**Five-finger robotic hand, right: product brief**

**Who and why**
- A rental firm hires out robot arms and humanoids for handling work. It needs a hand that grips tools and goods made for people.
- Customers are careless. Worn or broken fingers are replaced at the firm's own bench.

**Volume and price**
- 300 hands a year.
- Selling price about USD 2,700.

**Size and mass**
- Wrist face to longest fingertip: at most 190 mm.
- Palm: at most 85 mm wide. Hand open, thumb spread: at most 50 mm thick.
- Mass: 410 g.

**Work**
- 25 N at each fingertip and the thumb tip, for the moment of gripping.
- Carries 10 kg hung on four hooked fingers.
- Open hand to fist in 1.2 s or less.
- If power is cut, the grip holds. A person can then open it with a simple hand tool.
- Finger and thumb positions are known at switch-on, without a homing move.
- Reads an object's surface temperature before touching it.

**Fits to**
- ISO 9409-1-50 arm adapter: spigot 31.5 mm across and 5 mm high; 3 mm clocking pin 11.5 mm off centre; dimples for four radial M3 set screws, 3.2 mm from the wrist face. The adapter brings these screws, and its centre is open for the cable.
- One cable: four-pole M8 x 1 connector (IEC 61076-2-104), carrying 24 to 48 V DC and CAN FD. At most 80 W.

**Surroundings**
- Dry indoor air, 5 to 35 °C, light dust. No washing down.

**Service**
- One finger swapped in 30 minutes with hand tools.

**Maker**
- A small precision-machining firm with an assembly bench.
- No money for large mould tools.
- One fitter builds each hand.

# The design

**What a grip asks of each joint**

1. **Load.** 10 kg on four fingers is 24.5 N each, so the 25 N fingertip force covers both cases. The middle finger is worst: 30.5 mm between its joints, and its pad 27 mm beyond. If the end joint turns about as far as the base, the base sees 25 × (30.5 + 27 + 27) = 2.1 N m. The thumb's tip turns about 0.8 as far as its base: 25 × (39.5 + 32 + 0.8 × 32) = 2.4 N m.

2. **Speed.** A finger turns 90° at its base. In 1.2 s that needs 75°/s.

**Where six motors fit**

3. **Six drives for eleven joints.** Each finger's base is driven and a link bends its end. The thumb has a driven swivel, a driven base and a linked tip. Five more gearmotors at 17.4 g would add 87 g and their price.

4. **Finger motors in the palm.** Four 12 mm gearmotors at 17 mm pitch take 3 × 17 + 12 = 63 mm of a 73 mm palm. A motor inside the first segment would stretch it to about 50 mm, for 33 mm of gearmotor and 17 mm of worm and bearing. The base torque would rise to 25 × (50 + 27 + 27) = 2.6 N m, more than the drive gives, and leads would flex at every finger. Cords from a forearm lose because the arm's adapter starts at the wrist.

**Holding without current**

5. **Single-start worms.** The lead angle is asin(0.5/6) = 4.8°. At friction 0.12 the friction angle is 7.3°, so the finger can't drive the worm back. Two starts would give 9.6°, past that angle. Spur gears would need six brakes.

6. **Finger torque.** The gearmotor peaks at 0.26 N m. Through 28:1 at about 33% efficiency, that is 2.4 N m against 2.1. The rated torque gives only 1.1 N m, so the motor makes the grip and the worm keeps it. Speed is 420 × 6 / 28 = 90°/s.

7. **Thrust.** 2.39 N m on the wheel's 7.02 mm pitch radius pushes the worm with about 340 N. A 4 × 9 × 4 thrust ball bearing, rated 0.9 kN, takes it. A plain washer at 2.25 mm mean radius would cut the peak to about 1.75 N m, too little. Each drive with this bearing gets the shim that leaves 0.03 to 0.08 mm of end float.

8. **Wheel.** The worm stands 10 mm behind the pivot, because the finger folds forward. It is hardened 42CrMo4. The wheel is a ten-tooth phosphor bronze sector, 4.2 mm wide, with deep teeth that wrap the worm. A pressed 2 mm cross pin carries its torque. Flank pressure at 25 N is estimated at 650 to 780 MPa, which is high for this bronze. The wheels are therefore wearing parts, and this stays open: before release they need a harder aluminium bronze, which fits the same drawing but isn't in the model yet.

**Bending the fingertip**

9. **A crossed link.** A 3 × 3 mm stainless link runs from a post on the knuckle to the end segment. With the finger straight it acts 5.3 mm from the middle joint and carries 25 × 27 / 5.3 = 127 N. Its 2.1 mm knee, which clears the wheel, brings about 70 MPa.

**A thumb too short for its motor**

10. **Motor beside gearhead.** The gearhead's face starts 10.7 mm above the worm's mesh. The 33 mm finger gearmotor would end at 43.7 mm, past the tip joint at 39.5. A 10 × 20 mm motor therefore stands beside a 12 × 16 mm gearhead, joined by spur gears of 10, 15 and 35 teeth. Output is 0.0041 × 105 × 0.72 = 0.31 N m, or 2.9 N m through the 32:1 worm drive, against 2.4.

11. **Swivel.** It uses the finger's wheel and gearmotor, lying across the heel of the palm. A 4 mm pin turns in two bronze bushes 17 mm apart.

**A metal spine in a printed skin**

12. **Frame.** A milled 7075 frame joins knuckles, thumb and wrist. The fingers' 98 N acts 133 mm above its weakest section and gives about 100 MPa there. PA12 would break at about half that, so the printed shells only cover the works and hold the pad. Ribs 1 mm thick under the pad rest on the frame.

13. **Wrist.** The flange has the 31.5 mm recess, clocking hole and four radial M3 threads. The cable plug sits in its centre.

**Sensing, power and leads**

14. **Angles.** A ring magnet at each driven pivot lies beside a Hall sensor, which gives the angle at switch-on.

15. **Board.** One 50 × 40 mm board steps the supply down to 18 V and drives six bridges. It stands 1.2 mm clear of the motors. An infrared module looks out of the heel, and a fan cools the palm.

16. **Leads.** Finger leads don't cross a moving joint. The thumb's two leads have a loop at the base and one at the swivel, and are gripped by three rubber sleeves, so no pull reaches the plug.

**Making 300 sets**

- *Frame, knuckles, segments, thumb bodies, caps:* milled 7075, anodised. No tooling, and most inside corners suit a 3 mm cutter.
- *Wrist flange:* 6061, turned and milled.
- *Shells:* printed PA12, painted. A mould this size is ruled out.
- *Pads:* NBR from small press moulds, which form ribs and pegs in one shot.
- *Links:* laser-cut stainless, eyes reamed.
- *Worms:* turned, thread milled, hardened, ground and polished.
- *Wheels:* turned bronze, hobbed. The pivot's bore and the cross pin's hole are reamed in one set-up, within 0.012 mm, because both are press fits.
- *Bought:* motors, gearhead, thrust bearings, shims, magnets, fan, infrared module, connectors, dowel pins, screws.

**Building one hand**

1. Fit the plug in the flange, then screw on the frame.
2. Build the thumb on its bracket, pin it into the swivel housing, add that drive, and screw the unit to the frame.
3. Build each finger aside. Pin it into its knuckle bent, turn the worm into mesh, then add neck bush, shim, bearing and the cap with its gearmotor.
4. Set each finger on its dowel with two M2 screws.
5. Add fan, infrared module and board, and push in the plugs.
6. Close the palm shell, lay the pad over its screws on peelable tape, and fit the back cover.

*To swap a finger:* take off the back cover, unplug the leads, lift off the board, and undo two screws.

**Check against the brief**

- **Length, width, thickness:** met. 168 mm of 190, 73 mm of 85, and about 43 mm of 50 at the spread thumb.
- **Mass, 410 g:** missed. The estimate is 465 g; the ribbed frame and the thumb's own drive add to it. Question to the buyer: can the arms carry 465 g? If not, before release 55 g has to come out of the milled aluminium parts, which costs stiffness and machining time.
- **25 N at each tip:** to be tested. The calculated torque is sufficient, but the life of the wheels' flanks is unproven, and has to be shown in the harder bronze.
- **10 kg:** to be tested, for the same reason.
- **Fist in 1.2 s:** met. 1.0 s at rated speed for fingers, swivel and thumb base.
- **Hold without power:** met at rest, down to friction of 0.08. Under vibration, to be tested.
- **Opening without power:** to be tested at fingers and swivel. Each worm's end there has a screwdriver slot, but the drag of a gearhead turned backward is unproven. Missed at the thumb's base, which has none, so a grip is opened at the others. Before release, the thumb's base must open with a hand tool too. The tool's way in has to be worked out: the worm's foot faces the bracket unless the thumb is nearly closed, and the thumb's tip stands over the gearhead's input. The model doesn't yet have this opening or the 55 g saving in the aluminium parts.
- **Position at switch-on:** met on all six driven axes. None turns more than 90°, so each reading means one angle.
- **Temperature before touch:** provided; accuracy to be tested.
- **Arm and cable fit:** met. The recess is 31.5 mm across and 5.3 mm deep for the 5 mm spigot, the pin's hole 11.5 mm off centre, the M3 threads 3.2 mm up, and the plug a four-pole M8 × 1.
- **80 W:** met in a held grip. With all six motors at their current limits and all but stalled in a grip, 5.3 A at 60% of 18 V is 57 W, plus the converter's losses. Not shown for motors still turning at those limits, which can take the full 18 V, or 95 W: the controller has to cap their total.
- **Surroundings:** to be tested for dust and temperature. Joints and vents are open, so wet work is excluded.
- **Finger swap in 30 minutes:** to be tested.
- **Price:** not costed. Parts and the fitter's hours have to be set against USD 2,700. Six motors instead of eleven, one gearmotor type in five places, and no large moulds serve it.

Open weak spots: nothing slips in a knock, and customers are careless. 75 N on one pad gives 75 × 84.5 / 7.02 = 900 N, the thrust bearing's limit. Each drive needs a part that slips before that, which the model lacks. Free play at a fingertip is estimated at 2.3 mm; question to the buyer: do the goods allow it?

design.py (build123d, millimetres) builds the pieces and their assembly, and ends with product, the parts list, where each made piece names the folder of its shop programs. Its other words: bodies: what moves as one, the first standing still; joins: how the copies of a body hold; joints: a tree, each at 0 in the pose drawn; loops: pins that close a linkage; couples: gears, screws, belts and cables; cables: drawn only; order: each copy with the way it comes from, and how far; show: about six seconds of the product at work; stands: false if it is held, hung or bolted down; mounted: what a wall, door or bench holds; part_of: the larger machine; yearly: how many are made in a year; spec: the ratings, loads, sizes and flows of such a product; drives: what moves each axis; tools: tool points with their payload; tolerances: datums, sizes and fits that matter, by piece. Part 1 of 4:

FILE: design.py
"""Five-finger dexterous hand, right: eleven joints, six worm drives, crossed links.

Origin in the middle of the wrist face, z to the fingertips, x to the thumb, palm toward -y.
Every piece of a digit is drawn about its own pivot: x along the pivot, y to the digit's back, z to its tip.
"""
from bisect import bisect
from collections import defaultdict, namedtuple
from functools import cache
from itertools import accumulate
from math import acos, asin, atan, atan2, copysign, cos, degrees, dist, hypot, pi, radians, sin, sqrt, tan

from build123d import *


def polar(radius, angle, about=(0, 0)):
    return about[0] + radius * cos(radians(angle)), about[1] + radius * sin(radians(angle))


# ---- Fits
PRESS = 0.02                    # a pressed sleeve or pin is so much larger than its hole
JOURNAL_FIT = 0.005             # a journal than its thrust bearing: k5
RUN = 0.03                      # play of a pivot on its pin
PILOT_PLAY, LEAD_IN = 0.02, 0.3 # of a spigot in its bore; the chamfer on both
SIDE_PLAY = 0.1                 # beside a tongue in its fork
SEAM = 0.2                      # between two segments of a straight finger
BOND = 0.05                     # glue line
CORNER = 1.5                    # inside corners that the 3 mm cutter leaves
PITCHES = {1.6: 0.35, 2: 0.4, 2.5: 0.45, 3: 0.5, 4: 0.35, 8: 1}
CLEARANCE = {1.6: 1.8, 2: 2.2, 3: 3.2, 8: 8.2}
HEAD_ROOM, PAN_HEAD_ROOM = {1.6: 3.3, 2: 4.1}, 3.5
HEAD_D = {1.6: 3.0, 2: 3.8}     # ISO 4762
KEY_AF, SUNK_KEY_AF = {1.6: 1.5, 2: 1.5, 2.5: 1.5}, {1.6: 0.9, 3: 2}
SUNK_HEAD = 2.24                # ISO 10642 head over its thread

# ---- Worm drives, self-locking: 28 to 1, at the thumb's base 32 to 1
MODULE, FLANK, BACKLASH = 0.5, 20, 0.04
TEETH, CENTRES, THUMB_TEETH, THUMB_CENTRES = 28, 10, 32, 11
ADDENDUM, DEDENDUM = 0.6, 0.7   # deep teeth, so that two always share the load
TOOTH_GAIN = 0.08               # the wheel's teeth are so much thicker than half a pitch, and the hard worm's thread thinner
WORM_PITCH_D = 6
LEAD_ANGLE = degrees(asin(MODULE / WORM_PITCH_D))
LEAD = pi * MODULE / cos(radians(LEAD_ANGLE))
WORM_D, WORM_ROOT_D = WORM_PITCH_D + 2 * ADDENDUM, WORM_PITCH_D - 2 * DEDENDUM
WHEEL_W, WHEEL_CHAMFER, WHEEL_RIM_R, WHEEL_FLAT = 4.2, 0.7, 6.25, 2.7
WHEEL_PIN, CROSS_PIN_L = (0.5, 4.5), 10                 # a pressed cross pin takes the torque
CROSS_PIN_POSITION = 0.012                              # zone of its hole and of the pivot's bore, which are reamed in one set-up
WHEEL_SLOT = WHEEL_W / 2 + 0.05
WHEEL_SECTOR, THUMB_SECTOR = range(-8, 2), range(-5, 3) # the teeth that a wheel keeps
THREAD_HALF, NECK_D, NECK_L, WORM_ROOM_D = 2.8, 4.5, 1.9, 8
THRUST_BEARING, WASHER_T = (4, 9, 4), 1.1               # bore, outside, height of an F4-9M, which takes the thrust of a grip
SHIM, END_FLOAT = (4, 8, 0.3), 0.05                     # DIN 988; each drive is gauged, and takes the 0.1 to 0.5 that leaves its worm 0.03 to 0.08 of float
END_BUSH, BUSH_FLANGE = (3, 5, 3.6), (5.8, 0.8)         # its flange takes the light thrust of opening
NECK_BUSH, NECK_SUNK, NECK_PRESS = (5, 8.5, 1.6), 0.3, 0.035
END_SEAT, END_WALL = 4, 0.8
FLANGE_FACE = END_SEAT - BUSH_FLANGE[1]
NOSE_END = FLANGE_FACE + END_BUSH[2]
WORM_END, RELEASE_SLOT = NOSE_END - 0.1, (1, 0.8)       # a screwdriver in the slot opens a grip without power
WORM_WALL = CENTRES - END_BUSH[1] / 2 - END_WALL        # from the wheel's axis to the wall round the end bush
LONG_SEAT, SHORT_SEAT = 13.8, 7                         # from the mesh to the worm's shoulder
DRIVE_SLOT, DRIVE_SLOT_DEPTH = 1.6, 2.9
CAP_W, CAP_L, CAP_T, CAP_R = 12, 15.6, 3.5, 1.6
CAP_POCKET, CAP_WEB, CAP_SPIGOT = 1.1, 0.8, (10.5, 1.8) # the spigot centres cap, bearing and gearmotor on the worm's bore
CAP_SCREWS = [(4.4, 6.2), (-4.4, -6.2)]
FACE_SCREWS = [(0, 3.75), (0, -3.75)]
LONG_CAP, SHORT_CAP = (seat + SHIM[2] + THRUST_BEARING[2] - CAP_POCKET for seat in (LONG_SEAT, SHORT_SEAT))
MOTOR_D, MOTOR_L, GEARHEAD_L, MOTOR_BOSS = 12, 33, 14, (4, 0.8)
SHAFT_D, SHAFT_FLATS, SHAFT_IN = 3, 1.5, 2.8

# ---- Angle sensor at each driven pivot
MAGNET_D, MAGNET_BORE, MAGNET_T = 7, 4.2, 1             # sizes within 0.05; it slips over its sleeve or pin, and is bonded
MAGNET_SEAT_D, MAGNET_SEAT = MAGNET_D + 2 * BOND, MAGNET_T + 2 * BOND
SENSOR_L, SENSOR_W, SENSOR_T, SENSOR_R, SENSOR_SUNK = 8.8, 4.8, 0.8, 2, 0.4
SENSOR_CHIP, SENSOR_WIRES = 1.8, -2.9                   # along the board

# ---- Fingers
Finger = namedtuple("Finger", "x z splay length tip")
FINGER_PITCH, KNUCKLE_Y = 17, -2.5
PROXIMAL_L, LONG_PROXIMAL_L = 25.5, 30.5
FINGER_W, WALL = 12, 1.5
FORK = FINGER_W - 2 * WALL
TONGUE = FORK - 2 * SIDE_PLAY
FINGER_FRONT, FINGER_BACK, BACK_WALL = -4.5, 9.3, 1.2
BASE_PIN, PIN, PIN_LEAD = 3, 2, {2: 0.35, 3: 0.5, 4: 0.6}
BASE_SLEEVE, MIDDLE_SLEEVE = 4, 3.2
MIDDLE_Y, LUG_R, EYE_R = 5.5, 3.5, 1.9
POST_PIN, CRANK_PIN = (1.5, 9.7), (-5.8, 7)             # the link's ends, about the base and the middle pivot
LINK_T, LINK_W, LINK_KNEE = 3, 3, (5.5, 2.1)            # the knee, along and aside, keeps the link off the wheel
CHEEK_R, KNUCKLE_FRONT, KNUCKLE_BASE, FOOT_TOP = 5.5, -11.1, -LONG_CAP, -12.5
KNUCKLE_STEP, SLOPE_TOP, KNUCKLE_CHAMFER = -8.5, -4.8, 0.8
FOOT_BACK, WORM_BOSS_R = CENTRES + CAP_L / 2, 5.1
RECESS, SILL_TOP, WHEEL_FLOOR = (-9.9, -6.2), -4.9, -7.8
POST_W, POST_SLOT, POST_TOP, POST_ROOT = 7.4, WHEEL_W + 0.5, 12, (4.1, 4.8)
SENSOR_SLOT, SENSOR_Y, SENSOR_TOP = (3.1, 8), -1, -4.4
KNUCKLE_SCREWS, KNUCKLE_DOWEL = [(2.3, -8.1), (-2.3, -8.1)], (-2.6, -1.5)
KNUCKLE_SCREW_SEAT, COVER_SCREW_Z = -10.6, -15.1
EAR_R, BRIDGE_BACK, BRIDGE_DROP, FRONT_CHAMFER, BACK_ROUND = 3.8, -0.7, 11, 1, 1
CHANNEL_R, POST_NOTCH, LUG_NOTCH, TONGUE_TOP, WHEEL_SLOT_TOP = 2.6, 14.5, 5, 6.4, 7.7
LINK_SLOT, LINK_SLOT_TOP, LINK_SLOT_FLOOR = 4, 11.4, 2.2
RIB_PITCH, GROOVE_W, GROOVE_DEPTH, PEG_L, PAD_FOOT = 2, 0.6, 0.25, 1.5, 3

# A fingertip as curves of (y, z): its back, the seat of its pad, the pad's face; and (half width, z).
Tip = namedtuple("Tip", "back seat face width front chamfer round keys key_d")
FINGER_TIP = Tip(back=[(3.8, 8), (3.2, 14), (1.2, 21), (-1.9, 29), (-5.9, 38)],
                 seat=[(-7.7, 13.3), (-5.5, 16.3), (-4.6, 21), (-5.1, 28), (-6.5, 35), (-7.6, 39)],
                 face=[(-8.3, 13.5), (-9.4, 19), (-10.7, 27), (-11, 32.5), (-10.2, 36.8), (-8.6, 39)],
                 width=[(6, 24), (5.6, 31), (4.6, 35.5), (3, 38), (0, 39)],
                 front=-7.7, chamfer=1.2, round=2, keys=[19.5, 24.5], key_d=3)
shorter = lambda curve: [(y, z - 5 * max(z - 13.5, 0) / 25.5) for y, z in curve]
SHORT_TIP = FINGER_TIP._replace(back=shorter(FINGER_TIP.back), seat=shorter(FINGER_TIP.seat), face=shorter(FINGER_TIP.face),
                                width=[(x, z - 5) for x, z in FINGER_TIP.width], keys=[18.5, 22.5])
THUMB_TIP = Tip(back=[(4, 9), (3.4, 19), (0.8, 29), (-3.6, 37), (-8.2, 45), (-10.8, 49.4)],
                seat=[(-11.2, 19.6), (-7, 23), (-5.3, 28.6), (-6.9, 35.2), (-10, 43), (-12.6, 50.2)],
                face=[(-11.9, 19.8), (-12.8, 25), (-14, 32), (-15.1, 41), (-14.9, 47), (-13.6, 50.2)],
                width=[(8.5, 28), (8, 36), (6.8, 44), (4.5, 48.7), (0, 50.2)],
                front=-11.2, chamfer=1.4, round=1.5, keys=[26, 32], key_d=5)
FINGERS = {"little": Finger(-1.5 * FINGER_PITCH, 96, -3, PROXIMAL_L, SHORT_TIP),
           "ring": Finger(-0.5 * FINGER_PITCH, 98, -1, PROXIMAL_L, FINGER_TIP),
           "middle": Finger(0.5 * FINGER_PITCH, 98.5, 1, LONG_PROXIMAL_L, FINGER_TIP),
           "index": Finger(1.5 * FINGER_PITCH, 97.5, 3, PROXIMAL_L, FINGER_TIP)}

# ---- Thumb
SWIVEL = (22.5, -12, 30.8)
THUMB_PIVOT, THUMB_LEAN, THUMB_L = (25, -1.8), 31.5, 39.5       # the base pivot from the swivel's middle: out, up
BRACKET_W, BRACKET_H, BRACKET_PLATE, BRACKET_NECK = 11.6, 14.2, 2.5, 10
BRACKET_FACE, BRACKET_FACE_END = 6.2, 13.2                      # the front stands proud of the arm, so far out
BLOCK_FRONT, BLOCK_HEEL, PLATE_R = 4.6, -4.7, 2.5               # the block between the plates
WINDOW, WINDOW_FLOOR, WINDOW_R = (4.3, 7.3), 3.6, 0.75
ARM_R, ARM_HEEL_R = BRACKET_H / 2 + THUMB_PIVOT[1], 3
ARM_GAP, WEB_FACE, CHEEK_REACH, BRIDGE_SUNK = 9.2, 8.2, 4.5, 3.5
BRACKET_BOSS, BRACKET_BOSS_D, BOSS_H = (10.9, 4), 4, 2.8
BRACKET_STUD = (6.4, 3, 2.8)                                    # under the bracket: how far out, across, high
THUMB_GROUND, THUMB_CRANK = polar(4.6, -15), polar(6, 185 - THUMB_LEAN)
THUMB_LINK_T, THUMB_LINK_X, THUMB_HUB_R = 1.5, 2.25, 3.3
THUMB_LINK_W, THUMB_LINK_KNEE = 2.4, (35, 1.8)                  # the knee passes between the housing's roof and the tip's screw
SWIVEL_PIN, SWIVEL_BUSH_D, HINGE_R, HINGE_T, HINGE_BACK = 4, 6, 4.6, 2.7, 13.6
HINGE_GAP = BRACKET_H / 2 + SIDE_PLAY
HINGE_TOP = HINGE_GAP + HINGE_T
GUARD_FACE, GUARD_WALL, GUARD_LIP = -8.6, -6.9, (-6.5, -3.4)    # a wall round the wheel
SWIVEL_SENSOR_AT = (1, 8.3)
MOUNT_T, MOUNT_SCREWS, MOUNT_DOWEL = 4.5, [(-21, 11.3), (-13.4, 11.3), (-7.3, -12.8)], (-7.3, 12.5)
MOUNT_X, MOUNT_Z = (-23.5, -4.5), (-15.3, 14.5)                 # the reach of the two ears that take them
THUMB_W, THUMB_ROOM, CROWN = 17, 14, 1
THUMB_INNER, THUMB_OUTER, THUMB_WALL, THUMB_CHAMFER = -19.2, 6.8, 1.2, 0.7
THUMB_TOP = [(THUMB_INNER, 32.6, 1), (-10, 34.8, 10), (0, 31.7, 2), (5.6, 33.8, 0.8), (THUMB_OUTER, 32, 1)]
THUMB_HEEL, HEEL_BEVEL = [(-2.2, -7.4, 2.5), (-7, -4.4, 8), (-12.8, 2.9, 4), (THUMB_INNER, 2.9, 0.8)], 1.5
THUMB_SIDE = [*THUMB_TOP, (THUMB_OUTER, -1.5, 2), *THUMB_HEEL]
COVER_SCREW, THUMB_SCREW_L = (-15.1, 28.5), 5
THUMB_SCREWS = {(0, 0): 9.1, COVER_SCREW: 8.8}                  # and how far from the middle their sunk heads end
SHAFT_BOSS_R, SHAFT_BOSS_FACE, SHAFT_SEAT = 2.5, BRACKET_W / 2 + SIDE_PLAY, 2   # in the back wall and in the cover
PLATE_X, PLATE_FOOT, TIP_BUSH_D = (3.8, 6.3), 34, 3.8           # the two plates that carry the thumb's tip
PLATE_SLOT_R, PLATE_SLOT_W, PLATE_SLOT_ARC = 6.3, 2.4, (160, 52)        # an arc in each, about the tip's pivot: from, through
TIP_SLOT, TIP_SLOT_TOP = (PLATE_X[0] - 0.2, PLATE_X[1] + 0.15), 12.9

# ---- Inside the thumb: the motor stands beside its gearhead, and three spur gears join them at the top
THUMB_BULKHEAD, BULKHEAD_SIDE, OUTER_WALL_FOOT, WHEEL_SWEEP_R = (4.6, 10.5), -5.4, 10.5, 8.8
NOSE_W, NOSE_BACK, NOSE_R, NOSE_SWEEP_R, THUMB_WORM_ROOM_D = ARM_GAP - 0.3, -16.3, 3.5, 16.5, 7.5
THUMB_NECK, THUMB_COLLAR, THUMB_FLOAT, FOOT_TIP = 5.5, (6.4, 0.7), 0.08, (2.7, 0.6)
COVER_DOWEL = (-7.4, THUMB_NECK + NECK_BUSH[2] + PIN / 2)       # it also holds the neck bush down
THUMB_MOTOR_D, THUMB_MOTOR_L, THUMB_MOTOR_NOSE, THUMB_MOTOR_AT = 10, 20, 4, (-2.9, -0.2)
THUMB_HEAD_L, THUMB_HEAD_RATIO, HEAD_INPUT_D, HEAD_INPUT_FLAT = 16, 30, 2, 0.8    # the flat, from the axis
GEAR_PLATE, GEAR_PLATE_STEP, GEAR_PLATE_ARM, PLATE_DOWEL = (26.7, 30.3), 28.9, (-5.7, 1.9, 2.6), (-7.2, 28.5)
SPUR_MODULE, SPUR_BACKLASH, SPUR_W, SPUR_FLOAT = 0.3, 0.04, 1.5, 0.2
PINION_TEETH, IDLER_TEETH, TRANSFER_TEETH, TRANSFER_HUB = 10, 15, 35, (3.6, 1.5)
SPUR_Z = GEAR_PLATE[1] + SPUR_FLOAT
GEAR_ROOF = SPUR_Z + SPUR_W + SPUR_FLOAT
PINION_ROOM, LINK_WAY, LINK_WAY_R = -5.3, (1.25, -5.4, 2), 1.25
DAM_FROM, DAM_GAP, DAM_TOP = (0.5, -7.4), 0.2, GEAR_ROOF - 0.1  # a wall on the gear plate shuts the gears off from the link's way
ROOF_PLUG_D, ROOF_PLUG_T = 9.2, 1.2                             # shuts the bore through which the worm goes in
BACK_POCKET, THUMB_SENSOR_AT = 1.1, (-0.8, 5.2)

# ---- The thumb's two leads are held by a rubber sleeve on each of housing, bracket and palm, with a loop of slack at each joint
LEAD_SLEEVE, LEAD_APART, SQUEEZE = (2.4, 1.5, 3), 0.8, 0.1      # wide, thick and long as it sits
LEAD_BED_R, LEAD_BED_W, LEAD_BED_DEPTH, LEAD_BED_ARC, HOUSING_GRIP = 6.2, 3.1, 0.5, (150, 90), 195      # in the back wall, about the base pivot
BRACKET_GRIP, GRIP_RIB_W, GRIP_RIB_H = (9.3, 2.7), 0.8, 1.2     # between two ribs on the bracket's back: out, up
LEAD_REBATE = 6                                                 # above this the swivel's housing makes way for them
CLAMP_X, CLAMP_L, CLAMP_T, CLAMP_SCREW_X, CLAMP_GRIP_X = (-SHORT_CAP, -1.6), 5.2, 2.5, -7, -3.5 # on the upper lug, against the ear

# ---- Palm. Rows: z, half width, half depth, fullness of the section (2 is an ellipse).
PALM = [(7.6, 19.8, 19.8, 2), (9.2, 20.7, 19.9, 2), (12, 24.5, 20.1, 2.1), (16, 28.6, 20.3, 2.3), (20, 31.1, 20.4, 2.5), (25, 32.9, 20.5, 2.85),
        (33, 33.7, 20.5, 3.25), (45, 34.7, 20.5, 3.5), (58, 35.7, 20.5, 3.6), (72, 36.3, 20.4, 3.6), (85, 36.5, 20.2, 3.6), (97, 36.5, 20, 3.6)]
# The back is deeper and fuller by these, to clear the board and the knuckles' feet
BACK_SWELL = [(0, 0), (0, 0), (0.1, 0), (0.2, 0), (0.3, 0), (0.4, 0), (0.4, 0.05), (0.4, 0.15), (0.4, 0.3), (0.5, 0.4), (0.6, 0.4), (0.6, 0.4)]
SHELL_T, LAP, LAP_PLAY, SEAM_Y = 2, 1.2, 0.3, (8, 2)            # the seam on the little finger's and the thumb's side
RIM_CROWN, RIM_R, RIM_SLOPE, RIM_CHAMFER, ROOF_T = (1.5, 90.4), 85, 9.6, 1.1, 1.3
KNUCKLE_OPENING = (32.2, -14, 13)
NOTCH = [(40, 61), (31, 46.8, 6), (5.9, 46.8, 4.5), (5.9, 30.5, 18), (14, 19, 22), (29, 12.4), (40, 12.4)]
APRON_R, APRON_T, APRON_FOOT, APRON_END = 6.1, 1.1, 38.4, -65       # set back in the notch, above the bracket; it ends round the swivel's axis
PALM_PAD = [(-30.4, 77.2, 10), (0, 82.6, 110), (30.2, 77.2, 8), (29.8, 50, 6), (2, 50, 8.5), (2, 28.8, 9), (-23.6, 28.8, 11)]
PAD_SUNK, PAD_PROUD, PALM_GROOVE = 0.8, 0.6, 0.4
PALM_RIB_CENTRE, PALM_RIB_PITCH, PALM_RIBS = (10.5, 41.5), 1.9, 21
VENT_COLUMNS = [(3.8, 45.2, 5), (-2.3, 46.8, 6), (-8.4, 45.2, 5)]     # y, z of the top slot, slots
VENT_L, VENT_W, VENT_PITCH, VENT_SLANT = 5.6, 1, 3.05, 38
EYE_Z, EYE_Y, EYE_WINDOW, EYE_MOUTH = 17.6, -16.2, (7.4, 3.8), [(-6.9, 27.5), (6.9, 27.5), (5.4, 12.3), (-5.4, 12.3)]
EYE_BLEND, BOSS_D = 0.5, 6.2
# A grid of ribs under the pad stands on the frame, and takes the grip
GRID_T, GRID_PITCH, GRID_TOP = 1, 6.6, 76.5
GRID_FIELD = [(-27, 77.5), (27, 77.5), (27, 49.5), (0.5, 49.5), (0.5, 29.5), (-23, 29.5), (-23, 46), (-27, 49.5)]
SHELL_SCREWS, SHELL_SCREW_SEAT = [(-16.5, 76.5), (16.5, 76.5), (24, 55), (-20.6, 38)], 2.5  # under the pad
WRIST_COVER_SCREWS, COVER_SCREW_SEAT = [(-8, 15.4), (8, 15.4)], 2.3
COVER_THIN_T, COVER_THIN = 1.2, (33, 10, 28, 86)        # over the board and the knuckles' feet: half width, from y, from and to z

# ---- Wrist and frame; inside the shell
FLANGE_D, FLANGE_H, WRIST_SCREW_Z = 37.5, 7.5, 3.2
PILOT_D, PILOT_DEPTH = 31.5, 5.3                # centres on the 31.5 spigot of an ISO 9409-1-50 adapter
CLOCK_PIN = (3, 11.5, 4)
UPSTAND_D, UPSTAND_STEP, UPSTAND_TOP, UPSTAND_HALF, UPSTAND_BACK = 30, 12, 22.4, 11.5, 9.7
PLUG_THREAD, PLUG_AF, PLUG_ROOM_D, PLUG_WALL = 8, 9, 15, (9, 11)        # the room takes a 10 mm socket of ISO 2725-1 over the nut
FRAME_FRONT, FRAME_BACK, BAR_BACK, BAR_T = -13.5, -8.3, -1.3, 6
FRAME_FOOT, FRAME_EDGE, FRAME_HALF, BAR_HALF, NOTCH_BAR = 10.5, 12, 28.5, 30.6, 47.5
HINGE_WAY, LEAD_NOTCH = 0.7, (3, 2.6, -4.5)     # beside the swivel's lugs; for an angle board's lead: aside, wide, floor
SPINE_FRONT, SPINE_LEFT, SPINE_Z = -15.9, -17, (15.5, 58)
SPINE = [(-FRAME_EDGE, SPINE_Z[0]), (FRAME_EDGE, SPINE_Z[0]), (FRAME_EDGE, SPINE_Z[1], 4), (SPINE_LEFT, SPINE_Z[1], 4), (SPINE_LEFT, UPSTAND_TOP, 4)]
RIBS, RIB_W, RIB_FOOT, WEB_BACK, WEB_FOOT = (-15.7, 0, 15.7), 5, 46, -11.5, 58.5
FLANGE_SCREWS = [(x, y, z) for half, y, z in ((7.4, FRAME_FRONT, 11.4), (8.3, SPINE_FRONT, 19.4)) for x in (-half, half)]
FLANGE_SCREW_L, FLANGE_DOWEL = 12, (-8, 15.4)
FAN_S, FAN_T, FAN_HOLES, FAN_AT, FAN_RIB, FAN_HEAD_ROOM = 15, 3, 12, (-26.5, 0.5, 34.3), (2.1, -10, -4), 1.7
IR_SCREWS, IR_BOARD, IR_Z = [(-2.6, 23), (2.6, 23)], (9, 11, 0.8), EYE_Z + 2.5
STANDOFFS, STANDOFF_L, STANDOFF_AF = [(-16, 69), (16, 69), (-15.4, 50.8), (15.4, 50.8)], 16, 3   # they keep the board 1.2 off the motors
BOARD_W, BOARD_H, BOARD_R, BOARD_T, BOARD_Z, BOARD_Y = 50, 40, 1, 1, 53.2, BAR_BACK + STANDOFF_L
# Sockets along the board's lower edge, open downward, by x: toward the motors, and toward the back cover.
FRONT_SOCKETS = {"fan": -21.9, "little": -13.5, "ring": -2.7, "middle": 8.1, "index": 18.9}
BACK_SOCKETS = {"infrared": -16.6, "supply": -6.4, "swivel": 5.2, "thumb": 16}
SOCKET_KINDS = {"fan": "2-way", "infrared": "4-way", "supply": "supply"}        # each axis has seven ways
SOCKET_SIZES = {"2-way": (3.8, 1.75, 3.6), "4-way": (5.4, 1.75, 3.6), "7-way": (7.8, 1.75, 3.6), "supply": (9.8, 2, 6.1)}    # Hirose DF52 and Molex Pico-Lock, which latch: wide, high, long
FRONT_IN, BACK_IN = 2.9, 0.8                    # from the board's edge to their mouths
SOCKET_WALL, PLUG_IN, PLUG_GRIP = 0.4, 3, 2.5


# ---------------------------------------------------------------- Sketch and hole helpers
def side(x=0):
    """The plane across a pivot: sketches are (y, z) and grow toward +x."""
    return Plane.YZ.offset(x)


def front(y=0):
    """The plane seen from the palm: sketches are (x, z) and grow toward -y."""
    return Plane.XZ.offset(-y)


def level(z=0):
    return Plane.XY.offset(z)


def rounded_wire(corners):
    """A closed line through corners (u, v), or (u, v, radius) where one is round."""
    points, turns, edges = [Vector(*c[:2]) for c in corners], [], []
    for k, (point, corner) in enumerate(zip(points, corners)):
        before, after = (points[k - 1] - point).normalized(), (points[(k + 1) % len(points)] - point).normalized()
        half, radius = radians(before.get_angle(after)) / 2, corner[2] if len(corner) > 2 else 0
        reach = radius / tan(half)
        turns.append((point + before * reach, point + (before + after).normalized() * (radius / sin(half) - radius), point + after * reach) if radius else (point,))
    for turn, following in zip(turns, turns[1:] + turns[:1]):
        if len(turn) > 1:
            edges.append(Edge.make_three_point_arc(*turn))
        if (following[0] - turn[-1]).length > 1e-6:
            edges.append(Edge.make_line(turn[-1], following[0]))
    return Wire(edges)


class Outline(BaseSketchObject):
    """A polygon whose corners may be round."""

    def __init__(self, *corners, mode=Mode.ADD):
        face = Face(rounded_wire(corners))
        super().__init__(face if face.normal_at().Z > 0 else -face, mode=mode)


class Span(Outline):
    """A rectangle by its limits, with corners of radius r."""

    def __init__(self, u0, u1, v0, v1, r=0, mode=Mode.ADD):
        super().__init__((u0, v0, r), (u1, v0, r), (u1, v1, r), (u0, v1, r), mode=mode)


def tangent_point(point, centre, radius, turn):
    """Where the line from a point touches a circle, on its left (turn 1) or right (turn -1)."""
    toward = degrees(atan2(point[1] - centre[1], point[0] - centre[0]))
    return polar(radius, toward - turn * degrees(acos(radius / dist(point, centre))), centre)


class Bore(namedtuple("Bore", "kind d at way depth through lead", defaults=(False, 0))):
    """A hole from the point at along way. kind: drill, ream, tap, seat (flat floor), fit (flat floor, H7) or sink. lead: its mouth's chamfer."""

    @property
    def pilot(self):
        return {"tap": self.d - PITCHES.get(self.d, 0), "ream": self.d - 0.2, "fit": self.d - 0.2}.get(self.kind, self.d)

    @property
    def drilled(self):
        """How deep the drill's full diameter goes."""
        return self.depth + (0 if self.through else {"tap": 2 * PITCHES.get(self.d, 0), "ream": 0.6}.get(self.kind, 0))

    def solid(self):
        r, core = self.d / 2, self.pilot / 2
        wall = [(r + self.lead, 0), (r, self.lead)] if self.lead else [(r, 0)]
        if self.kind == "sink":
            wall += [(0, r)]
        elif self.through or self.kind in ("seat", "fit"):
            wall += [(r, self.depth), (0, self.depth)]
        else:
            wall += [(r, self.depth), *([(core, self.depth), (core, self.drilled)] if core < r else []), (0, self.drilled + 0.36 * core)]
        section = Face(Wire.make_polygon([(u, 0, v) for u, v in [(0, 0), *wall]]))
        return Solid.revolve(section, 360, Axis.Z).moved(Plane(self.at, z_dir=self.way).location)


def bore_out(bores):
    for bore in bores:
        add(bore.solid(), mode=Mode.SUBTRACT)


UP, DOWN, RIGHT, LEFT, BACK, FORTH = (0, 0, 1), (0, 0, -1), (1, 0, 0), (-1, 0, 0), (0, 1, 0), (0, -1, 0)


def pivot(d, at, width, lead=0.2):
    """A reamed hole right through, along x."""
    return Bore("ream", d, (width / 2, *at), LEFT, width, True, lead)


def worm_bores(mesh, toward_end, seat, mouth):
    """The stepped bore of a worm: cap's spigot, thrust bearing, neck bush, room for the thread, end bush. Its mouth lies so far from the mesh."""
    at, neck = lambda back: tuple(Vector(mesh) - Vector(toward_end) * back), seat - NECK_SUNK
    return [Bore("fit", CAP_SPIGOT[0], at(mouth), toward_end, CAP_SPIGOT[1] + 0.2, lead=LEAD_IN),
            Bore("seat", THRUST_BEARING[1] + 0.2, at(mouth), toward_end, mouth - neck),
            Bore("fit", NECK_BUSH[1], at(neck), toward_end, NECK_BUSH[2]),
            Bore("seat", WORM_ROOM_D, at(neck), toward_end, neck + END_SEAT),
            Bore("ream", END_BUSH[1], at(-END_SEAT), toward_end, POST_TOP - END_SEAT if seat == LONG_SEAT else NOSE_END - END_SEAT, True)]


def sensor_pocket(plane, depth):
    """Locates an angle board, whose underside lies on the plane."""
    with BuildSketch(plane) as pocket:
        RectangleRounded(SENSOR_L + 0.2, SENSOR_W + 0.2, SENSOR_R)
    return Solid.extrude(pocket.sketch.face(), plane.z_dir * depth)


# ---------------------------------------------------------------- Worm drive
def worm_profile(seat=None):
    """(radius, z) of a worm's shaft, from its far end to the motor's. Without a seat it is the thumb's, which stands on its foot."""
    end, journal, neck = (END_BUSH[0] - RUN) / 2, (NECK_BUSH[0] - RUN) / 2, NECK_D / 2
    if seat:
        bearing, tail, start = (THRUST_BEARING[0] + JOURNAL_FIT) / 2, 0.2 - seat - SHIM[2] - THRUST_BEARING[2], -THREAD_HALF - NECK_L
        return [(end - 0.2, WORM_END), (end, WORM_END - 0.2), (end, FLANGE_FACE - END_FLOAT), (neck, FLANGE_FACE - END_FLOAT), (neck, start),
                (journal, start), (journal, -seat), (bearing, -seat), (bearing, tail + 0.2), (bearing - 0.2, tail)]
    (tip_d, tip_l), (collar_d, collar_l), foot, tail = FOOT_TIP, THUMB_COLLAR, NOSE_END - END_WALL, -THUMB_BULKHEAD[1]
    return [(tip_d / 2, foot), (tip_d / 2, foot - tip_l), (end, foot - tip_l), (end, FLANGE_FACE - 0.2), (neck, FLANGE_FACE - 0.2), (neck, collar_l - THUMB_NECK),
            (collar_d / 2, collar_l - THUMB_NECK), (collar_d / 2, THUMB_FLOAT - THUMB_NECK), (journal, THUMB_FLOAT - THUMB_NECK), (journal, tail + 0.2), (journal - 0.2, tail)]


THREAD_BLANK = [(WORM_D / 2 - 0.6, THREAD_HALF), (WORM_D / 2, THREAD_HALF - 0.6), (WORM_D / 2, 0.6 - THREAD_HALF), (WORM_D / 2 - 0.6, -THREAD_HALF)]


def groove_half(radius):
    return LEAD / 4 + (TOOTH_GAIN + BACKLASH) / 2 + (radius - WORM_PITCH_D / 2) * tan(radians(FLANK))


@cache
def make_worm(seat=LONG_SEAT):
    """Right-handed, one start, hard and polished; a groove faces +x at z = 0."""
    profile, root, over = worm_profile(seat), WORM_ROOT_D / 2, WORM_D / 2 + 0.1
    with BuildPart() as groove:
        with BuildLine() as path:
            Helix(LEAD, LEAD, WORM_PITCH_D / 2)
        with BuildSketch(Plane.XZ):
            Outline((root, -groove_half(root)), (over, -groove_half(over)), (over, groove_half(over)), (root, groove_half(root)))
        sweep(path=path.line, is_frenet=True)
    with BuildPart() as worm:
        with BuildSketch(Plane.XZ):
            Outline((0, THREAD_HALF), *THREAD_BLANK, (0, -THREAD_HALF))
        revolve(axis=Axis.Z)
        for turn in range(-3, 3):
            add(groove.part.moved(Pos(0, 0, turn * LEAD)), mode=Mode.SUBTRACT)
        with BuildSketch(Plane.XZ):
            Outline((0, profile[0][1]), *profile, (0, profile[-1][1]))
        revolve(axis=Axis.Z)
        with BuildSketch(level(profile[-1][1])):
            Rectangle(DRIVE_SLOT, WORM_D)
        extrude(amount=DRIVE_SLOT_DEPTH, mode=Mode.SUBTRACT)
        if seat:
            with BuildSketch(level(WORM_END)):
                Rectangle(RELEASE_SLOT[0], WORM_D)
            extrude(amount=-RELEASE_SLOT[1], mode=Mode.SUBTRACT)
    return worm.part


def make_short_worm():
    return make_worm(SHORT_SEAT)


def make_thumb_worm():
    return make_worm(None)


def pitch_radius(teeth):
    return LEAD * teeth / (2 * pi)


def tooth_gap(teeth, centres):
    """One gap of a wheel about z, facing +x. Its flanks wrap round the worm, so that they touch it along a line right across the face."""
    pitch_r, steep = pitch_radius(teeth), tan(radians(FLANK))
    root, over = pitch_r - DEDENDUM, pitch_r + 3 * MODULE

    def flank(z, reach, way):
        """(radius, angle) of the wheel's point that rolls on the thread at so much reach from the worm's axis."""
        radius, depth = hypot(z, reach), reach + pitch_r - centres
        along = way * (LEAD / 2 - groove_half(radius) + BACKLASH / 2) + LEAD * atan2(z, reach) / (2 * pi)
        touch = depth / (way * steep * reach / radius + LEAD * z / (2 * pi * radius ** 2))
        return hypot(pitch_r - depth, touch), degrees(atan2(touch, pitch_r - depth) - (touch - along) / pitch_r)

    with BuildPart() as gap:
        for z in (k * (WHEEL_W + 0.2) / 6 for k in range(-3, 4)):
            crest, twist = sqrt(WORM_D ** 2 / 4 - z ** 2), degrees(z * tan(radians(LEAD_ANGLE)) / pitch_r)
            with BuildSketch(level(z)):
                with BuildLine():
                    low, high = ([flank(z, reach, way) for reach in (crest, (crest + NECK_D / 2) / 2, NECK_D / 2)] for way in (-1, 1))
                    for points in (low, high):
                        ThreePointArc([polar(*point) for point in points])
                    Polyline(polar(*low[0]), *[polar(root, twist + way * degrees(MODULE / 3 / root)) for way in (-1, 1)], polar(*high[0]))
                    Polyline(polar(*low[-1]), polar(over, low[-1][1]), polar(over, high[-1][1]), polar(*high[-1]))
                make_face()
        loft()
    return gap.part


THUMB_WHEEL_PIN = polar(hypot(*THUMB_GROUND), degrees(atan2(*THUMB_GROUND[::-1])) + THUMB_LEAN - 180)
WHEELS = {"Worm wheel": (TEETH, CENTRES, WHEEL_SECTOR, WHEEL_PIN), "Thumb wheel": (THUMB_TEETH, THUMB_CENTRES, THUMB_SECTOR, THUMB_WHEEL_PIN)}


def wheel_bores(name):
    return [Bore("ream", d, (*at, WHEEL_W / 2), DOWN, WHEEL_W, True) for d, at in ((BASE_SLEEVE, (0, 0)), (PIN, WHEELS[name][3]))]


@cache
def wheel_blank(name):
    """A sector of the turned disc, on a hub that reaches to the cross pin."""
    teeth, _, sector, pin = WHEELS[name]
    tip, half = pitch_radius(teeth) + ADDENDUM, WHEEL_W / 2
    first, last = (sector[0] - 0.4) * 360 / teeth, (sector[-1] + 0.4) * 360 / teeth
    with BuildPart() as blank:
        with BuildSketch(Plane.XZ):
            Outline((0, -half), (tip - WHEEL_CHAMFER, -half), (tip, WHEEL_CHAMFER - half), (tip, half - WHEEL_CHAMFER), (tip - WHEEL_CHAMFER, half), (0, half))
        revolve(axis=Axis.Z)
        with BuildSketch():
            Outline((0, 0), *[polar(2 * tip, angle) for angle in (first, (first + last) / 2, last)])
            if name == "Worm wheel":
                Circle(WHEEL_RIM_R)
                split(bisect_by=side(-WHEEL_FLAT))
            else:
                start, end = (polar(tip - ADDENDUM - DEDENDUM - 0.1, angle) for angle in (first, last))
                Outline(start, end, tangent_point(end, (0, 0), THUMB_HUB_R, -1), tangent_point(pin, (0, 0), THUMB_HUB_R, 1), pin, tangent_point(start, pin, EYE_R, 1))
                Circle(THUMB_HUB_R)
                with Locations(pin):
                    Circle(EYE_R)
        extrude(amount=half, both=True, mode=Mode.INTERSECT)
        bore_out(wheel_bores(name))
    return blank.part


@cache
def make_worm_wheel(name="Worm wheel"):
    """In the middle plane a tooth points along +x."""
    teeth, centres, sector, _ = WHEELS[name]
    gap = tooth_gap(teeth, centres)
    with BuildPart() as wheel:
        add(wheel_blank(name))
        for k in range(sector.start, sector.stop + 1):
            add(gap.rotate(Axis.Z, (k - 0.5) * 360 / teeth), mode=Mode.SUBTRACT)
    return wheel.part


def make_thumb_wheel():
    return make_worm_wheel("Thumb wheel")


CAP_BORES = [Bore("fit", THRUST_BEARING[1] + RUN, (0, 0, CAP_SPIGOT[1]), DOWN, CAP_SPIGOT[1] + CAP_POCKET),
             Bore("ream", MOTOR_BOSS[0] + RUN, (0, 0, 0), DOWN, CAP_T, True),
             *[Bore("drill", CLEARANCE[1.6], (*at, 0), DOWN, CAP_T, True) for at in CAP_SCREWS + FACE_SCREWS]]


@cache
def make_bearing_cap():
    """Takes the worm's thrust and carries the gearmotor; its spigot centres it in the housing, and holds the bearing."""
    with BuildPart() as cap:
        with BuildSketch():
            RectangleRounded(CAP_W, CAP_L, CAP_R)
        extrude(amount=-CAP_T)
        with BuildSketch():
            Circle((CAP_SPIGOT[0] - PILOT_PLAY) / 2)
        extrude(amount=CAP_SPIGOT[1])
        chamfer(cap.edges().sort_by(Axis.Z)[-1], LEAD_IN)
        with BuildSketch(level(CAP_WEB - CAP_T)):
            SlotCenterToCenter(dist(*FACE_SCREWS), PAN_HEAD_ROOM, rotation=90)
        extrude(amount=CAP_T + CAP_SPIGOT[1], mode=Mode.SUBTRACT)
        bore_out(CAP_BORES)
    return cap.part


# Bronze sleeves: outside, bore, length.
SLEEVES = {"Base sleeve": (BASE_SLEEVE + PRESS, BASE_PIN + PRESS + RUN, TONGUE),
           "Middle sleeve": (MIDDLE_SLEEVE + PRESS, PIN + PRESS + RUN, TONGUE),
           "Thumb sleeve": (BASE_SLEEVE + PRESS, BASE_PIN + PRESS + RUN, BRACKET_W),
           "Neck bush": (NECK_BUSH[1] + NECK_PRESS, NECK_BUSH[0], NECK_BUSH[2]),
           "Swivel bush": (SWIVEL_BUSH_D + PRESS, SWIVEL_PIN + PRESS + RUN, HINGE_T),
           "Tip bush": (TIP_BUSH_D - RUN, 2.6, THUMB_W / 2 + 0.05 - PLATE_X[1])}
SLEEVE_LEAD = 0.15


@cache
def make_sleeve(name):
    outside, bore, length = SLEEVES[name]
    with BuildPart() as sleeve:
        Cylinder(outside / 2, length)
        chamfer(sleeve.edges().filter_by(GeomType.CIRCLE), SLEEVE_LEAD)
        Hole(bore / 2)
    return sleeve.part


FOOT_BORES = [Bore("seat", END_BUSH[0], (0, 0, 0), UP, END_BUSH[2] - END_WALL - 0.5), Bore("seat", END_BUSH[0] - 0.2, (0, 0, 0), UP, END_BUSH[2] - END_WALL)]


@cache
def make_end_bush(closed=False):
    """The face of its flange lies on z = 0."""
    (bore, outside, length), (flange_d, flange_t) = END_BUSH, BUSH_FLANGE
    r = (outside + PRESS) / 2
    with BuildPart() as bush:
        with BuildSketch(Plane.XZ):
            Outline((0, 0), (flange_d / 2, 0), (flange_d / 2, flange_t), (r, flange_t), (r, length - SLEEVE_LEAD), (r - SLEEVE_LEAD, length), (0, length))
        revolve(axis=Axis.Z)
        bore_out(FOOT_BORES if closed else [Bore("ream", bore, (0, 0, 0), UP, length, True)])
    return bush.part


def make_foot_bush():
    """The thumb's worm stands on its floor while it grips."""
    return make_end_bush(True)


def link_length(ground, pivot_at, crank):
    return dist(ground, (pivot_at[0] + crank[0], pivot_at[1] + crank[1]))


@cache
def link_outline(length, knee, width):
    """A bar with a knee toward -y, and an eye at each end."""
    with BuildSketch() as link:
        with BuildLine() as middle:
            FilletPolyline((0, 0), (knee[0], -knee[1]), (length, 0), radius=2 * width)
        SlotArc(middle.wire(), width)
        with Locations((0, 0), (length, 0)):
            Circle(EYE_R)
        fillet(link.vertices().filter_by(lambda v: min(abs(hypot(v.X - x, v.Y) - EYE_R) for x in (0, length)) < 1e-4 and 0.2 < v.X < length - 0.2 and v.Y), 2)
    return link.sketch


LINKS = {"Finger link": (link_length(POST_PIN, (MIDDLE_Y, PROXIMAL_L), CRANK_PIN), LINK_KNEE, LINK_W, LINK_T),
         "Long finger link": (link_length(POST_PIN, (MIDDLE_Y, LONG_PROXIMAL_L), CRANK_PIN), LINK_KNEE, LINK_W, LINK_T),
         "Thumb link": (link_length(THUMB_GROUND, polar(THUMB_L, 90 - THUMB_LEAN), THUMB_CRANK), THUMB_LINK_KNEE, THUMB_LINK_W, THUMB_LINK_T)}


@cache
def make_link(name):
    length, knee, width, thickness = LINKS[name]
    with BuildPart() as link:
        extrude(link_outline(length, knee, width), amount=thickness, dir=UP)
        with Locations((0, 0), (length, 0)):
            Hole((PIN + PRESS + RUN) / 2)
    return link.part


# ---------------------------------------------------------------- Finger
KNUCKLE_BORES = [
    *worm_bores((0, CENTRES, 0), UP, LONG_SEAT, LONG_CAP),
    *[Bore("tap", 1.6, (x, CENTRES + y, KNUCKLE_BASE), UP, FOOT_TOP - KNUCKLE_BASE, y > 0) for x, y in CAP_SCREWS],
    Bore("ream", PIN + 2 * PRESS, (*KNUCKLE_DOWEL, KNUCKLE_BASE), UP, 3, lead=0.2),
    *[Bore("drill", CLEARANCE[2], (*at, KNUCKLE_BASE), UP, KNUCKLE_SCREW_SEAT - KNUCKLE_BASE, True) for at in KNUCKLE_SCREWS],
    Bore("tap", 2, (0, FOOT_BACK, COVER_SCREW_Z), FORTH, 3.8, True),
    pivot(BASE_PIN, (0, 0), FINGER_W), pivot(PIN, POST_PIN, POST_W)]
FINGER_SENSOR = Plane((FORK / 2, SENSOR_Y, SENSOR_TOP - SENSOR_L / 2), x_dir=UP, z_dir=LEFT)

@cache
def make_knuckle():
    half, under = FINGER_W / 2, POST_PIN[1] - EYE_R
    with BuildPart() as knuckle:
        with BuildSketch(side()):
            Outline((KNUCKLE_FRONT, KNUCKLE_BASE), (KNUCKLE_FRONT, KNUCKLE_STEP), (-CHEEK_R, SLOPE_TOP, CORNER), (-CHEEK_R, CHEEK_R, CHEEK_R),
                    (FINGER_BACK, CHEEK_R), (FINGER_BACK, FOOT_TOP), (FOOT_BACK, FOOT_TOP), (FOOT_BACK, KNUCKLE_BASE))
        extrude(amount=half, both=True)
        uprights = knuckle.edges().filter_by(Axis.Z).group_by(Axis.Y)
        fillet(uprights[-1], CAP_R)
        chamfer(knuckle.edges().filter_by(Axis.Z).group_by(Axis.Y)[0], KNUCKLE_CHAMFER)
        # housing of the worm on the back
        with BuildSketch(level(FOOT_TOP)):
            with Locations((0, CENTRES)):
                Circle(WORM_BOSS_R)
        extrude(amount=CHEEK_R - FOOT_TOP)
        # post that anchors the link: two short, deep ears on a solid root
        nose, crest = 2 * CENTRES - WORM_WALL, (POST_ROOT[0] + 2, POST_TOP)
        with BuildSketch(side()):
            Outline((POST_ROOT[0], 0), (nose, 0), (nose, NOSE_END), (CENTRES + 1, NOSE_END, CORNER), (*crest, 2), tangent_point(crest, POST_PIN, EYE_R, -1),
                    (POST_PIN[0], under), (POST_ROOT[0], under, 1))
            with Locations(POST_PIN):
                Circle(EYE_R)
        extrude(amount=POST_W / 2, both=True)
        # fork for the finger
        for back, top, corner in ((WORM_WALL, POST_ROOT[1], CORNER), (POST_ROOT[0], under - 1, 0)):
            with BuildSketch(front(back)):
                Outline((-FORK / 2, SILL_TOP), (FORK / 2, SILL_TOP), (FORK / 2, top, corner), (-FORK / 2, top, corner))
            extrude(amount=back - KNUCKLE_FRONT, mode=Mode.SUBTRACT)
        # channel of the wheel and the link; the recess before the sill, its round corners; room for the screws' heads
        for width, near, far, floor, corner in ((POST_SLOT, SENSOR_Y - SENSOR_SLOT[1] / 2, WORM_WALL, WHEEL_FLOOR, 2), (FORK, *RECESS, KNUCKLE_STEP, CORNER)):
            with BuildSketch(level(floor)):
                Span(-width / 2, width / 2, near, far, corner)
            extrude(amount=POST_TOP - floor, mode=Mode.SUBTRACT)
        with BuildSketch(level(KNUCKLE_SCREW_SEAT)):
            SlotArc(Edge.make_line(*KNUCKLE_SCREWS), HEAD_ROOM[2])
        extrude(amount=SLOPE_TOP - KNUCKLE_SCREW_SEAT, mode=Mode.SUBTRACT)
        # the angle board goes up this slot with its lead on
        with BuildSketch(level(KNUCKLE_BASE)):
            with Locations((FORK / 2 - SENSOR_SLOT[0] / 2, SENSOR_Y)):
                SlotOverall(*SENSOR_SLOT[::-1], rotation=90)
        extrude(amount=SILL_TOP - KNUCKLE_BASE, mode=Mode.SUBTRACT)
        bore_out(KNUCKLE_BORES)
    return knuckle.part


TONGUE_RIGHT = TONGUE / 2 - MAGNET_SEAT         # the ring magnet lies beside the tongue, under a step
MAGNET_STEP = MAGNET_D / 2 + 0.3


def proximal_bores(length):
    return [Bore("ream", BASE_SLEEVE, (TONGUE_RIGHT, 0, 0), LEFT, TONGUE_RIGHT + TONGUE / 2, True, 0.2),
            pivot(PIN, WHEEL_PIN, TONGUE, 0), pivot(PIN, (MIDDLE_Y, length), FINGER_W),
            Bore("drill", PIN + 0.3, (FINGER_W / 2, *POST_PIN), LEFT, WALL + 1, True)]      # lets the link's pin in


@cache
def make_proximal(length=PROXIMAL_L):
    """First segment: a channel with a bridge across its palm side, and a tongue that holds the worm wheel."""
    base, middle, top = CHEEK_R + SEAM, (MIDDLE_Y, length), length + LUG_R
    shoulder = (FINGER_FRONT, length - BRIDGE_DROP)
    with BuildPart() as segment:
        with BuildSketch(level(base)):
            Outline(*[(way * (FINGER_W / 2 - dx), FINGER_FRONT + dy) for way in (-1, 1) for dx, dy in ((0, FRONT_CHAMFER), (FRONT_CHAMFER, 0))[::-way]],
                    (FINGER_W / 2, FINGER_BACK, BACK_ROUND), (-FINGER_W / 2, FINGER_BACK, BACK_ROUND))
        extrude(amount=top - base)
        with BuildSketch(side()):
            Outline((-EAR_R, base), (FINGER_BACK, base), (FINGER_BACK, top), (MIDDLE_Y, top), tangent_point(shoulder, middle, LUG_R, 1),
                    shoulder, (FINGER_FRONT, base - EAR_R - FINGER_FRONT))
            with Locations(middle):
                Circle(LUG_R)
        extrude(amount=FINGER_W, both=True, mode=Mode.INTERSECT)
        # the tongue runs at its full depth into the bridge and the walls
        with BuildSketch(side()):
            Outline((-EAR_R, base), (-EAR_R, -EAR_R, 2.8), (EAR_R, -EAR_R, EAR_R), (EAR_R, base))
        extrude(amount=TONGUE / 2, both=True)
        with BuildSketch(side(TONGUE_RIGHT)):
            Span(-2 * EAR_R, 2 * EAR_R, -2 * EAR_R, MAGNET_STEP)
        extrude(amount=WALL, mode=Mode.SUBTRACT)
        # passage of the link, and the window above the bridge
        with BuildSketch(level(POST_NOTCH - 2 * CORNER)):
            Span(-FORK / 2, FORK / 2, BRIDGE_BACK, FINGER_BACK - BACK_WALL, CHANNEL_R)
        extrude(amount=length, mode=Mode.SUBTRACT)
        with BuildSketch(front(BRIDGE_BACK + CHANNEL_R)):
            Span(-FORK / 2, FORK / 2, shoulder[1], top + 5)
        extrude(amount=FINGER_W, mode=Mode.SUBTRACT)
        # notches from the back: for the next segment, the knuckle's post, the post's ears and the wheel
        for half, low, high, floor, corner in ((FORK / 2, length - LUG_NOTCH, top + 5, FINGER_BACK - BACK_WALL - CHANNEL_R, 0), (FORK / 2, 0, POST_NOTCH, EAR_R, CORNER),
                                               (FORK / 2, TONGUE_TOP, POST_NOTCH, BRIDGE_BACK, CORNER),
                                               (WHEEL_SLOT, -2 * EAR_R, WHEEL_SLOT_TOP, -WHEEL_FLAT - 0.1, CORNER)):
            with BuildSketch(front(floor)):
                Span(-half, half, low, high, corner)
            extrude(amount=floor - FINGER_BACK, mode=Mode.SUBTRACT)
        bore_out(proximal_bores(length))
    return segment.part


def make_long_proximal():
    return make_proximal(LONG_PROXIMAL_L)


def back_curve(tip):
    return Edge.make_spline([Vector(*p) for p in tip.back], [Vector(0, 1), Vector(*tip.back[-1]) - Vector(*tip.back[-2])])


def width_curve(tip):
    return Edge.make_spline([Vector(*p) for p in tip.width], [Vector(0, 1), Vector(-1, 0)])


def spline(points):
    return Edge.make_spline([Vector(*p) for p in points])


def across(curve, z):
    """Where a rising curve stands at height z."""
    low, high = 0, 1
    for _ in range(30):
        low, high = ((low + high) / 2, high) if (curve @ ((low + high) / 2)).Y < z else (low, (low + high) / 2)
    return (curve @ low).X


def pad_side(tip, gap=0):
    """All that lies on the pad's side of its seat, as a face in (y, z)."""
    seat = [(y - gap, z) for y, z in tip.seat]
    (foot_y, foot_z), (top_y, top_z) = seat[0], seat[-1]
    with BuildSketch(side()) as region:
        with BuildLine():
            Spline(seat)
            Polyline(seat[-1], (top_y, top_z + 4), (-25, top_z + 4), (-25, foot_z - 4), (foot_y, foot_z - 4), seat[0])
        make_face()
    return region.sketch


TIPS = {"finger": FINGER_TIP, "short": SHORT_TIP, "thumb": THUMB_TIP}


def key_bores(tip):
    seat = spline(tip.seat)
    return [Bore("seat", tip.key_d, (0, tip.front, z), BACK, across(seat, z) + PEG_L + 0.3 - tip.front) for z in tip.keys]


@cache
def tip_body(tip_name):
    """The metal of a fingertip above z = -5: round edges behind, chamfers in front, and the seat of its pad."""
    tip = TIPS[tip_name]
    half, top = tip.width[0][0], tip.back[-1][1]
    with BuildPart() as body:
        with BuildSketch(side()):
            with BuildLine():
                add(back_curve(tip))
                Polyline(tip.back[-1], (-20, top), (-20, -5), (tip.back[0][0], -5), tip.back[0])
            make_face()
        extrude(amount=half, both=True)
        fillet(body.edges().filter_by(lambda e: abs(abs(e.center().X) - half) < 1e-6 and e.center().Y > -10 and -4 < e.center().Z < top - 1), tip.round)
        with BuildSketch(level(-5)):
            Outline(*[(way * dx, tip.front + dy) for way in (-1, 1) for dx, dy in ((half + 1, tip.chamfer + 1), (half - tip.chamfer, 0))[::-way]],
                    (half + 1, -25), (-half - 1, -25))
        extrude(amount=tip.seat[1][1] + 7, mode=Mode.SUBTRACT)
        extrude(pad_side(tip), amount=half + 1, both=True, mode=Mode.SUBTRACT)
        with BuildSketch(front()):
            with BuildLine():
                add(width_curve(tip))
                Polyline(tip.width[-1], (0, top + 5), (half + 1, top + 5), (half + 1, tip.width[0][1]), tip.width[0])
            make_face()
            mirror(about=Plane.YZ)
        extrude(amount=25, both=True, mode=Mode.SUBTRACT)
        bore_out(key_bores(tip))
    return body.part


DISTAL_BORES = [pivot(MIDDLE_SLEEVE, (0, 0), TONGUE), pivot(PIN, CRANK_PIN, TONGUE, 0)]
DISTAL_EDGE = [(5, LUG_R + SEAM), (0.9, LUG_R + SEAM), (-4.6, 8, 3), (-9, 10.3)]     # where the full width ends


@cache
def make_distal(tip_name="finger"):
    """End segment: its two ears turn between the first segment's walls, and the link works in the slot between them."""
    tip, ear_r = TIPS[tip_name], LUG_R - 0.1
    chin, top = (tip.front, CRANK_PIN[1] - 1.7), DISTAL_EDGE[-1][1]
    with BuildPart() as segment:
        add(tip_body(tip_name))
        with BuildSketch(side()):
            Outline(*DISTAL_EDGE, (-9, -6), (5, -6))
        extrude(amount=FINGER_W, both=True, mode=Mode.SUBTRACT)
        with BuildSketch(side()):
            Outline((tip.front, top), (*chin, 2), tangent_point(chin, (0, 0), ear_r, -1), (ear_r, 0), (ear_r, LUG_R + SEAM), (0, top))
            Circle(ear_r)
        extrude(amount=TONGUE / 2, both=True)
        # the link's slot ends in round corners
        with BuildSketch(front(LINK_SLOT_FLOOR)):
            Span(-LINK_SLOT / 2, LINK_SLOT / 2, -8, LINK_SLOT_TOP, CORNER)
        extrude(amount=FINGER_W, mode=Mode.SUBTRACT)
        bore_out(DISTAL_BORES)
    return segment.part


def make_short_distal():
    return make_distal("short")


def superellipse(a, b, n, turns):
    return [(a * copysign(abs(cos(t)) ** (2 / n), cos(t)), b * copysign(abs(sin(t)) ** (2 / n), sin(t))) for t in turns]


def evenly(points, count):
    """So many points at even steps along a fine line, without its last."""
    run = [0, *accumulate(dist(a, b) for a, b in zip(points, points[1:]))]
    spots = [(min(bisect(run, s), len(run) - 1), s) for s in (run[-1] * k / count for k in range(count))]
    return [tuple(a + (b - a) * (s - run[i - 1]) / (run[i] - run[i - 1]) for a, b in zip(points[i - 1], points[i])) for i, s in spots]


def half_width(tip, z):
    return tip.width[0][0] if z <= tip.width[0][1] else across(width_curve(tip), z)


def pad_section(tip, z, sunk=0):
    """Across a pad at height z: a full curve in front, and straight sides. With sunk: the floor of a groove."""
    face, seat = across(spline(tip.face), z) + sunk, across(spline(tip.seat), z)
    foot = max(1 - (z - tip.face[0][1]) / PAD_FOOT, 0)
    half, back = half_width(tip, z) - sunk - tip.chamfer * foot ** 2, face + 12 + sunk
    shoulder = face + min(0.68 * half, 0.7 * (seat - face))
    arch = [*evenly(superellipse(half, 0.68 * half, 2.9, [k * pi / 200 for k in range(201)]), 12), (-half, 0)]
    points = [Vector(x, shoulder + y * (face - shoulder) / (0.68 * half), z) for x, y in arch]
    curve = Edge.make_spline(points, [Vector(0, (face - shoulder) / 3, 0), Vector(0, (shoulder - face) / 3, 0)], parameters=list(range(13)), scale=False)
    return Wire([curve, *Wire.make_polygon([(-half, shoulder, z), (-half, back, z), (half, back, z), (half, shoulder, z)], close=False).edges()])


@cache
def pad_blank(tip_name):
    """A pad's ribbed skin, solid to well behind its seat."""
    tip = TIPS[tip_name]
    low, high = tip.face[0][1], tip.face[-1][1] - 0.15
    rim = [(half_width(tip, z), z) for z in (low + (high - low) * (1 - (1 - k / 150) ** 2) for k in range(151))]
    with BuildPart() as blank:
        add(Solid.make_loft([pad_section(tip, z) for _, z in [*evenly(rim, 24), rim[-1]]]))
        ribs = [low + RIB_PITCH * k for k in range(1, int((high - low - 1.5) / RIB_PITCH) + 1)]
        extrude([Face(Wire.make_rect(30, 40, level(z))) - Face(pad_section(tip, z, GROOVE_DEPTH)) for z in ribs], amount=GROOVE_W / 2, both=True, mode=Mode.SUBTRACT)
    return blank.part


def pad_pegs(tip):
    with BuildPart() as pegs:
        for z in tip.keys:
            with BuildSketch(front(across(spline(tip.seat), z) + PEG_L)):
                with Locations((0, z)):
                    Circle(tip.key_d / 2 - BOND)
            extrude(amount=PEG_L + 2)
    return pegs.part


@cache
def make_tip_pad(tip_name="finger"):
    """Ribbed across; two pegs key it to its seat."""
    with BuildPart() as pad:
        add(pad_blank(tip_name))
        extrude(pad_side(TIPS[tip_name], BOND), amount=12, both=True, mode=Mode.INTERSECT)
        add(pad_pegs(TIPS[tip_name]))
    return pad.part


def make_short_tip_pad():
    return make_tip_pad("short")


def make_thumb_pad():
    return make_tip_pad("thumb")


# ---------------------------------------------------------------- Thumb
SWIVEL_SEAT = FRAME_BACK - SWIVEL[1]
SWIVEL_SENSOR = Plane((*SWIVEL_SENSOR_AT, HINGE_TOP - SENSOR_SUNK), x_dir=FORTH, z_dir=UP)
CLAMP_Y = SWIVEL_SEAT + MOUNT_T + SIDE_PLAY + CLAMP_L / 2
SWIVEL_HOUSING_BORES = [
    *worm_bores((0, CENTRES, 0), RIGHT, SHORT_SEAT, SHORT_CAP),
    *[Bore("tap", 1.6, (-SHORT_CAP, CENTRES + y, z), RIGHT, SHORT_CAP + GUARD_WALL, y < 0) for y, z in CAP_SCREWS],
    Bore("tap", 1.6, (CLAMP_SCREW_X, CLAMP_Y, HINGE_TOP), DOWN, 3.1),
    Bore("ream", SWIVEL_BUSH_D, (0, 0, HINGE_TOP), DOWN, 2 * HINGE_TOP, True, 0.2)]
MOUNT_BORES = [*[Bore("drill", CLEARANCE[2], (x, SWIVEL_SEAT + MOUNT_T, z), FORTH, MOUNT_T, True) for x, z in MOUNT_SCREWS],
               Bore("ream", PIN + 2 * PRESS, (MOUNT_DOWEL[0], SWIVEL_SEAT + MOUNT_T, MOUNT_DOWEL[1]), FORTH, MOUNT_T, True)]
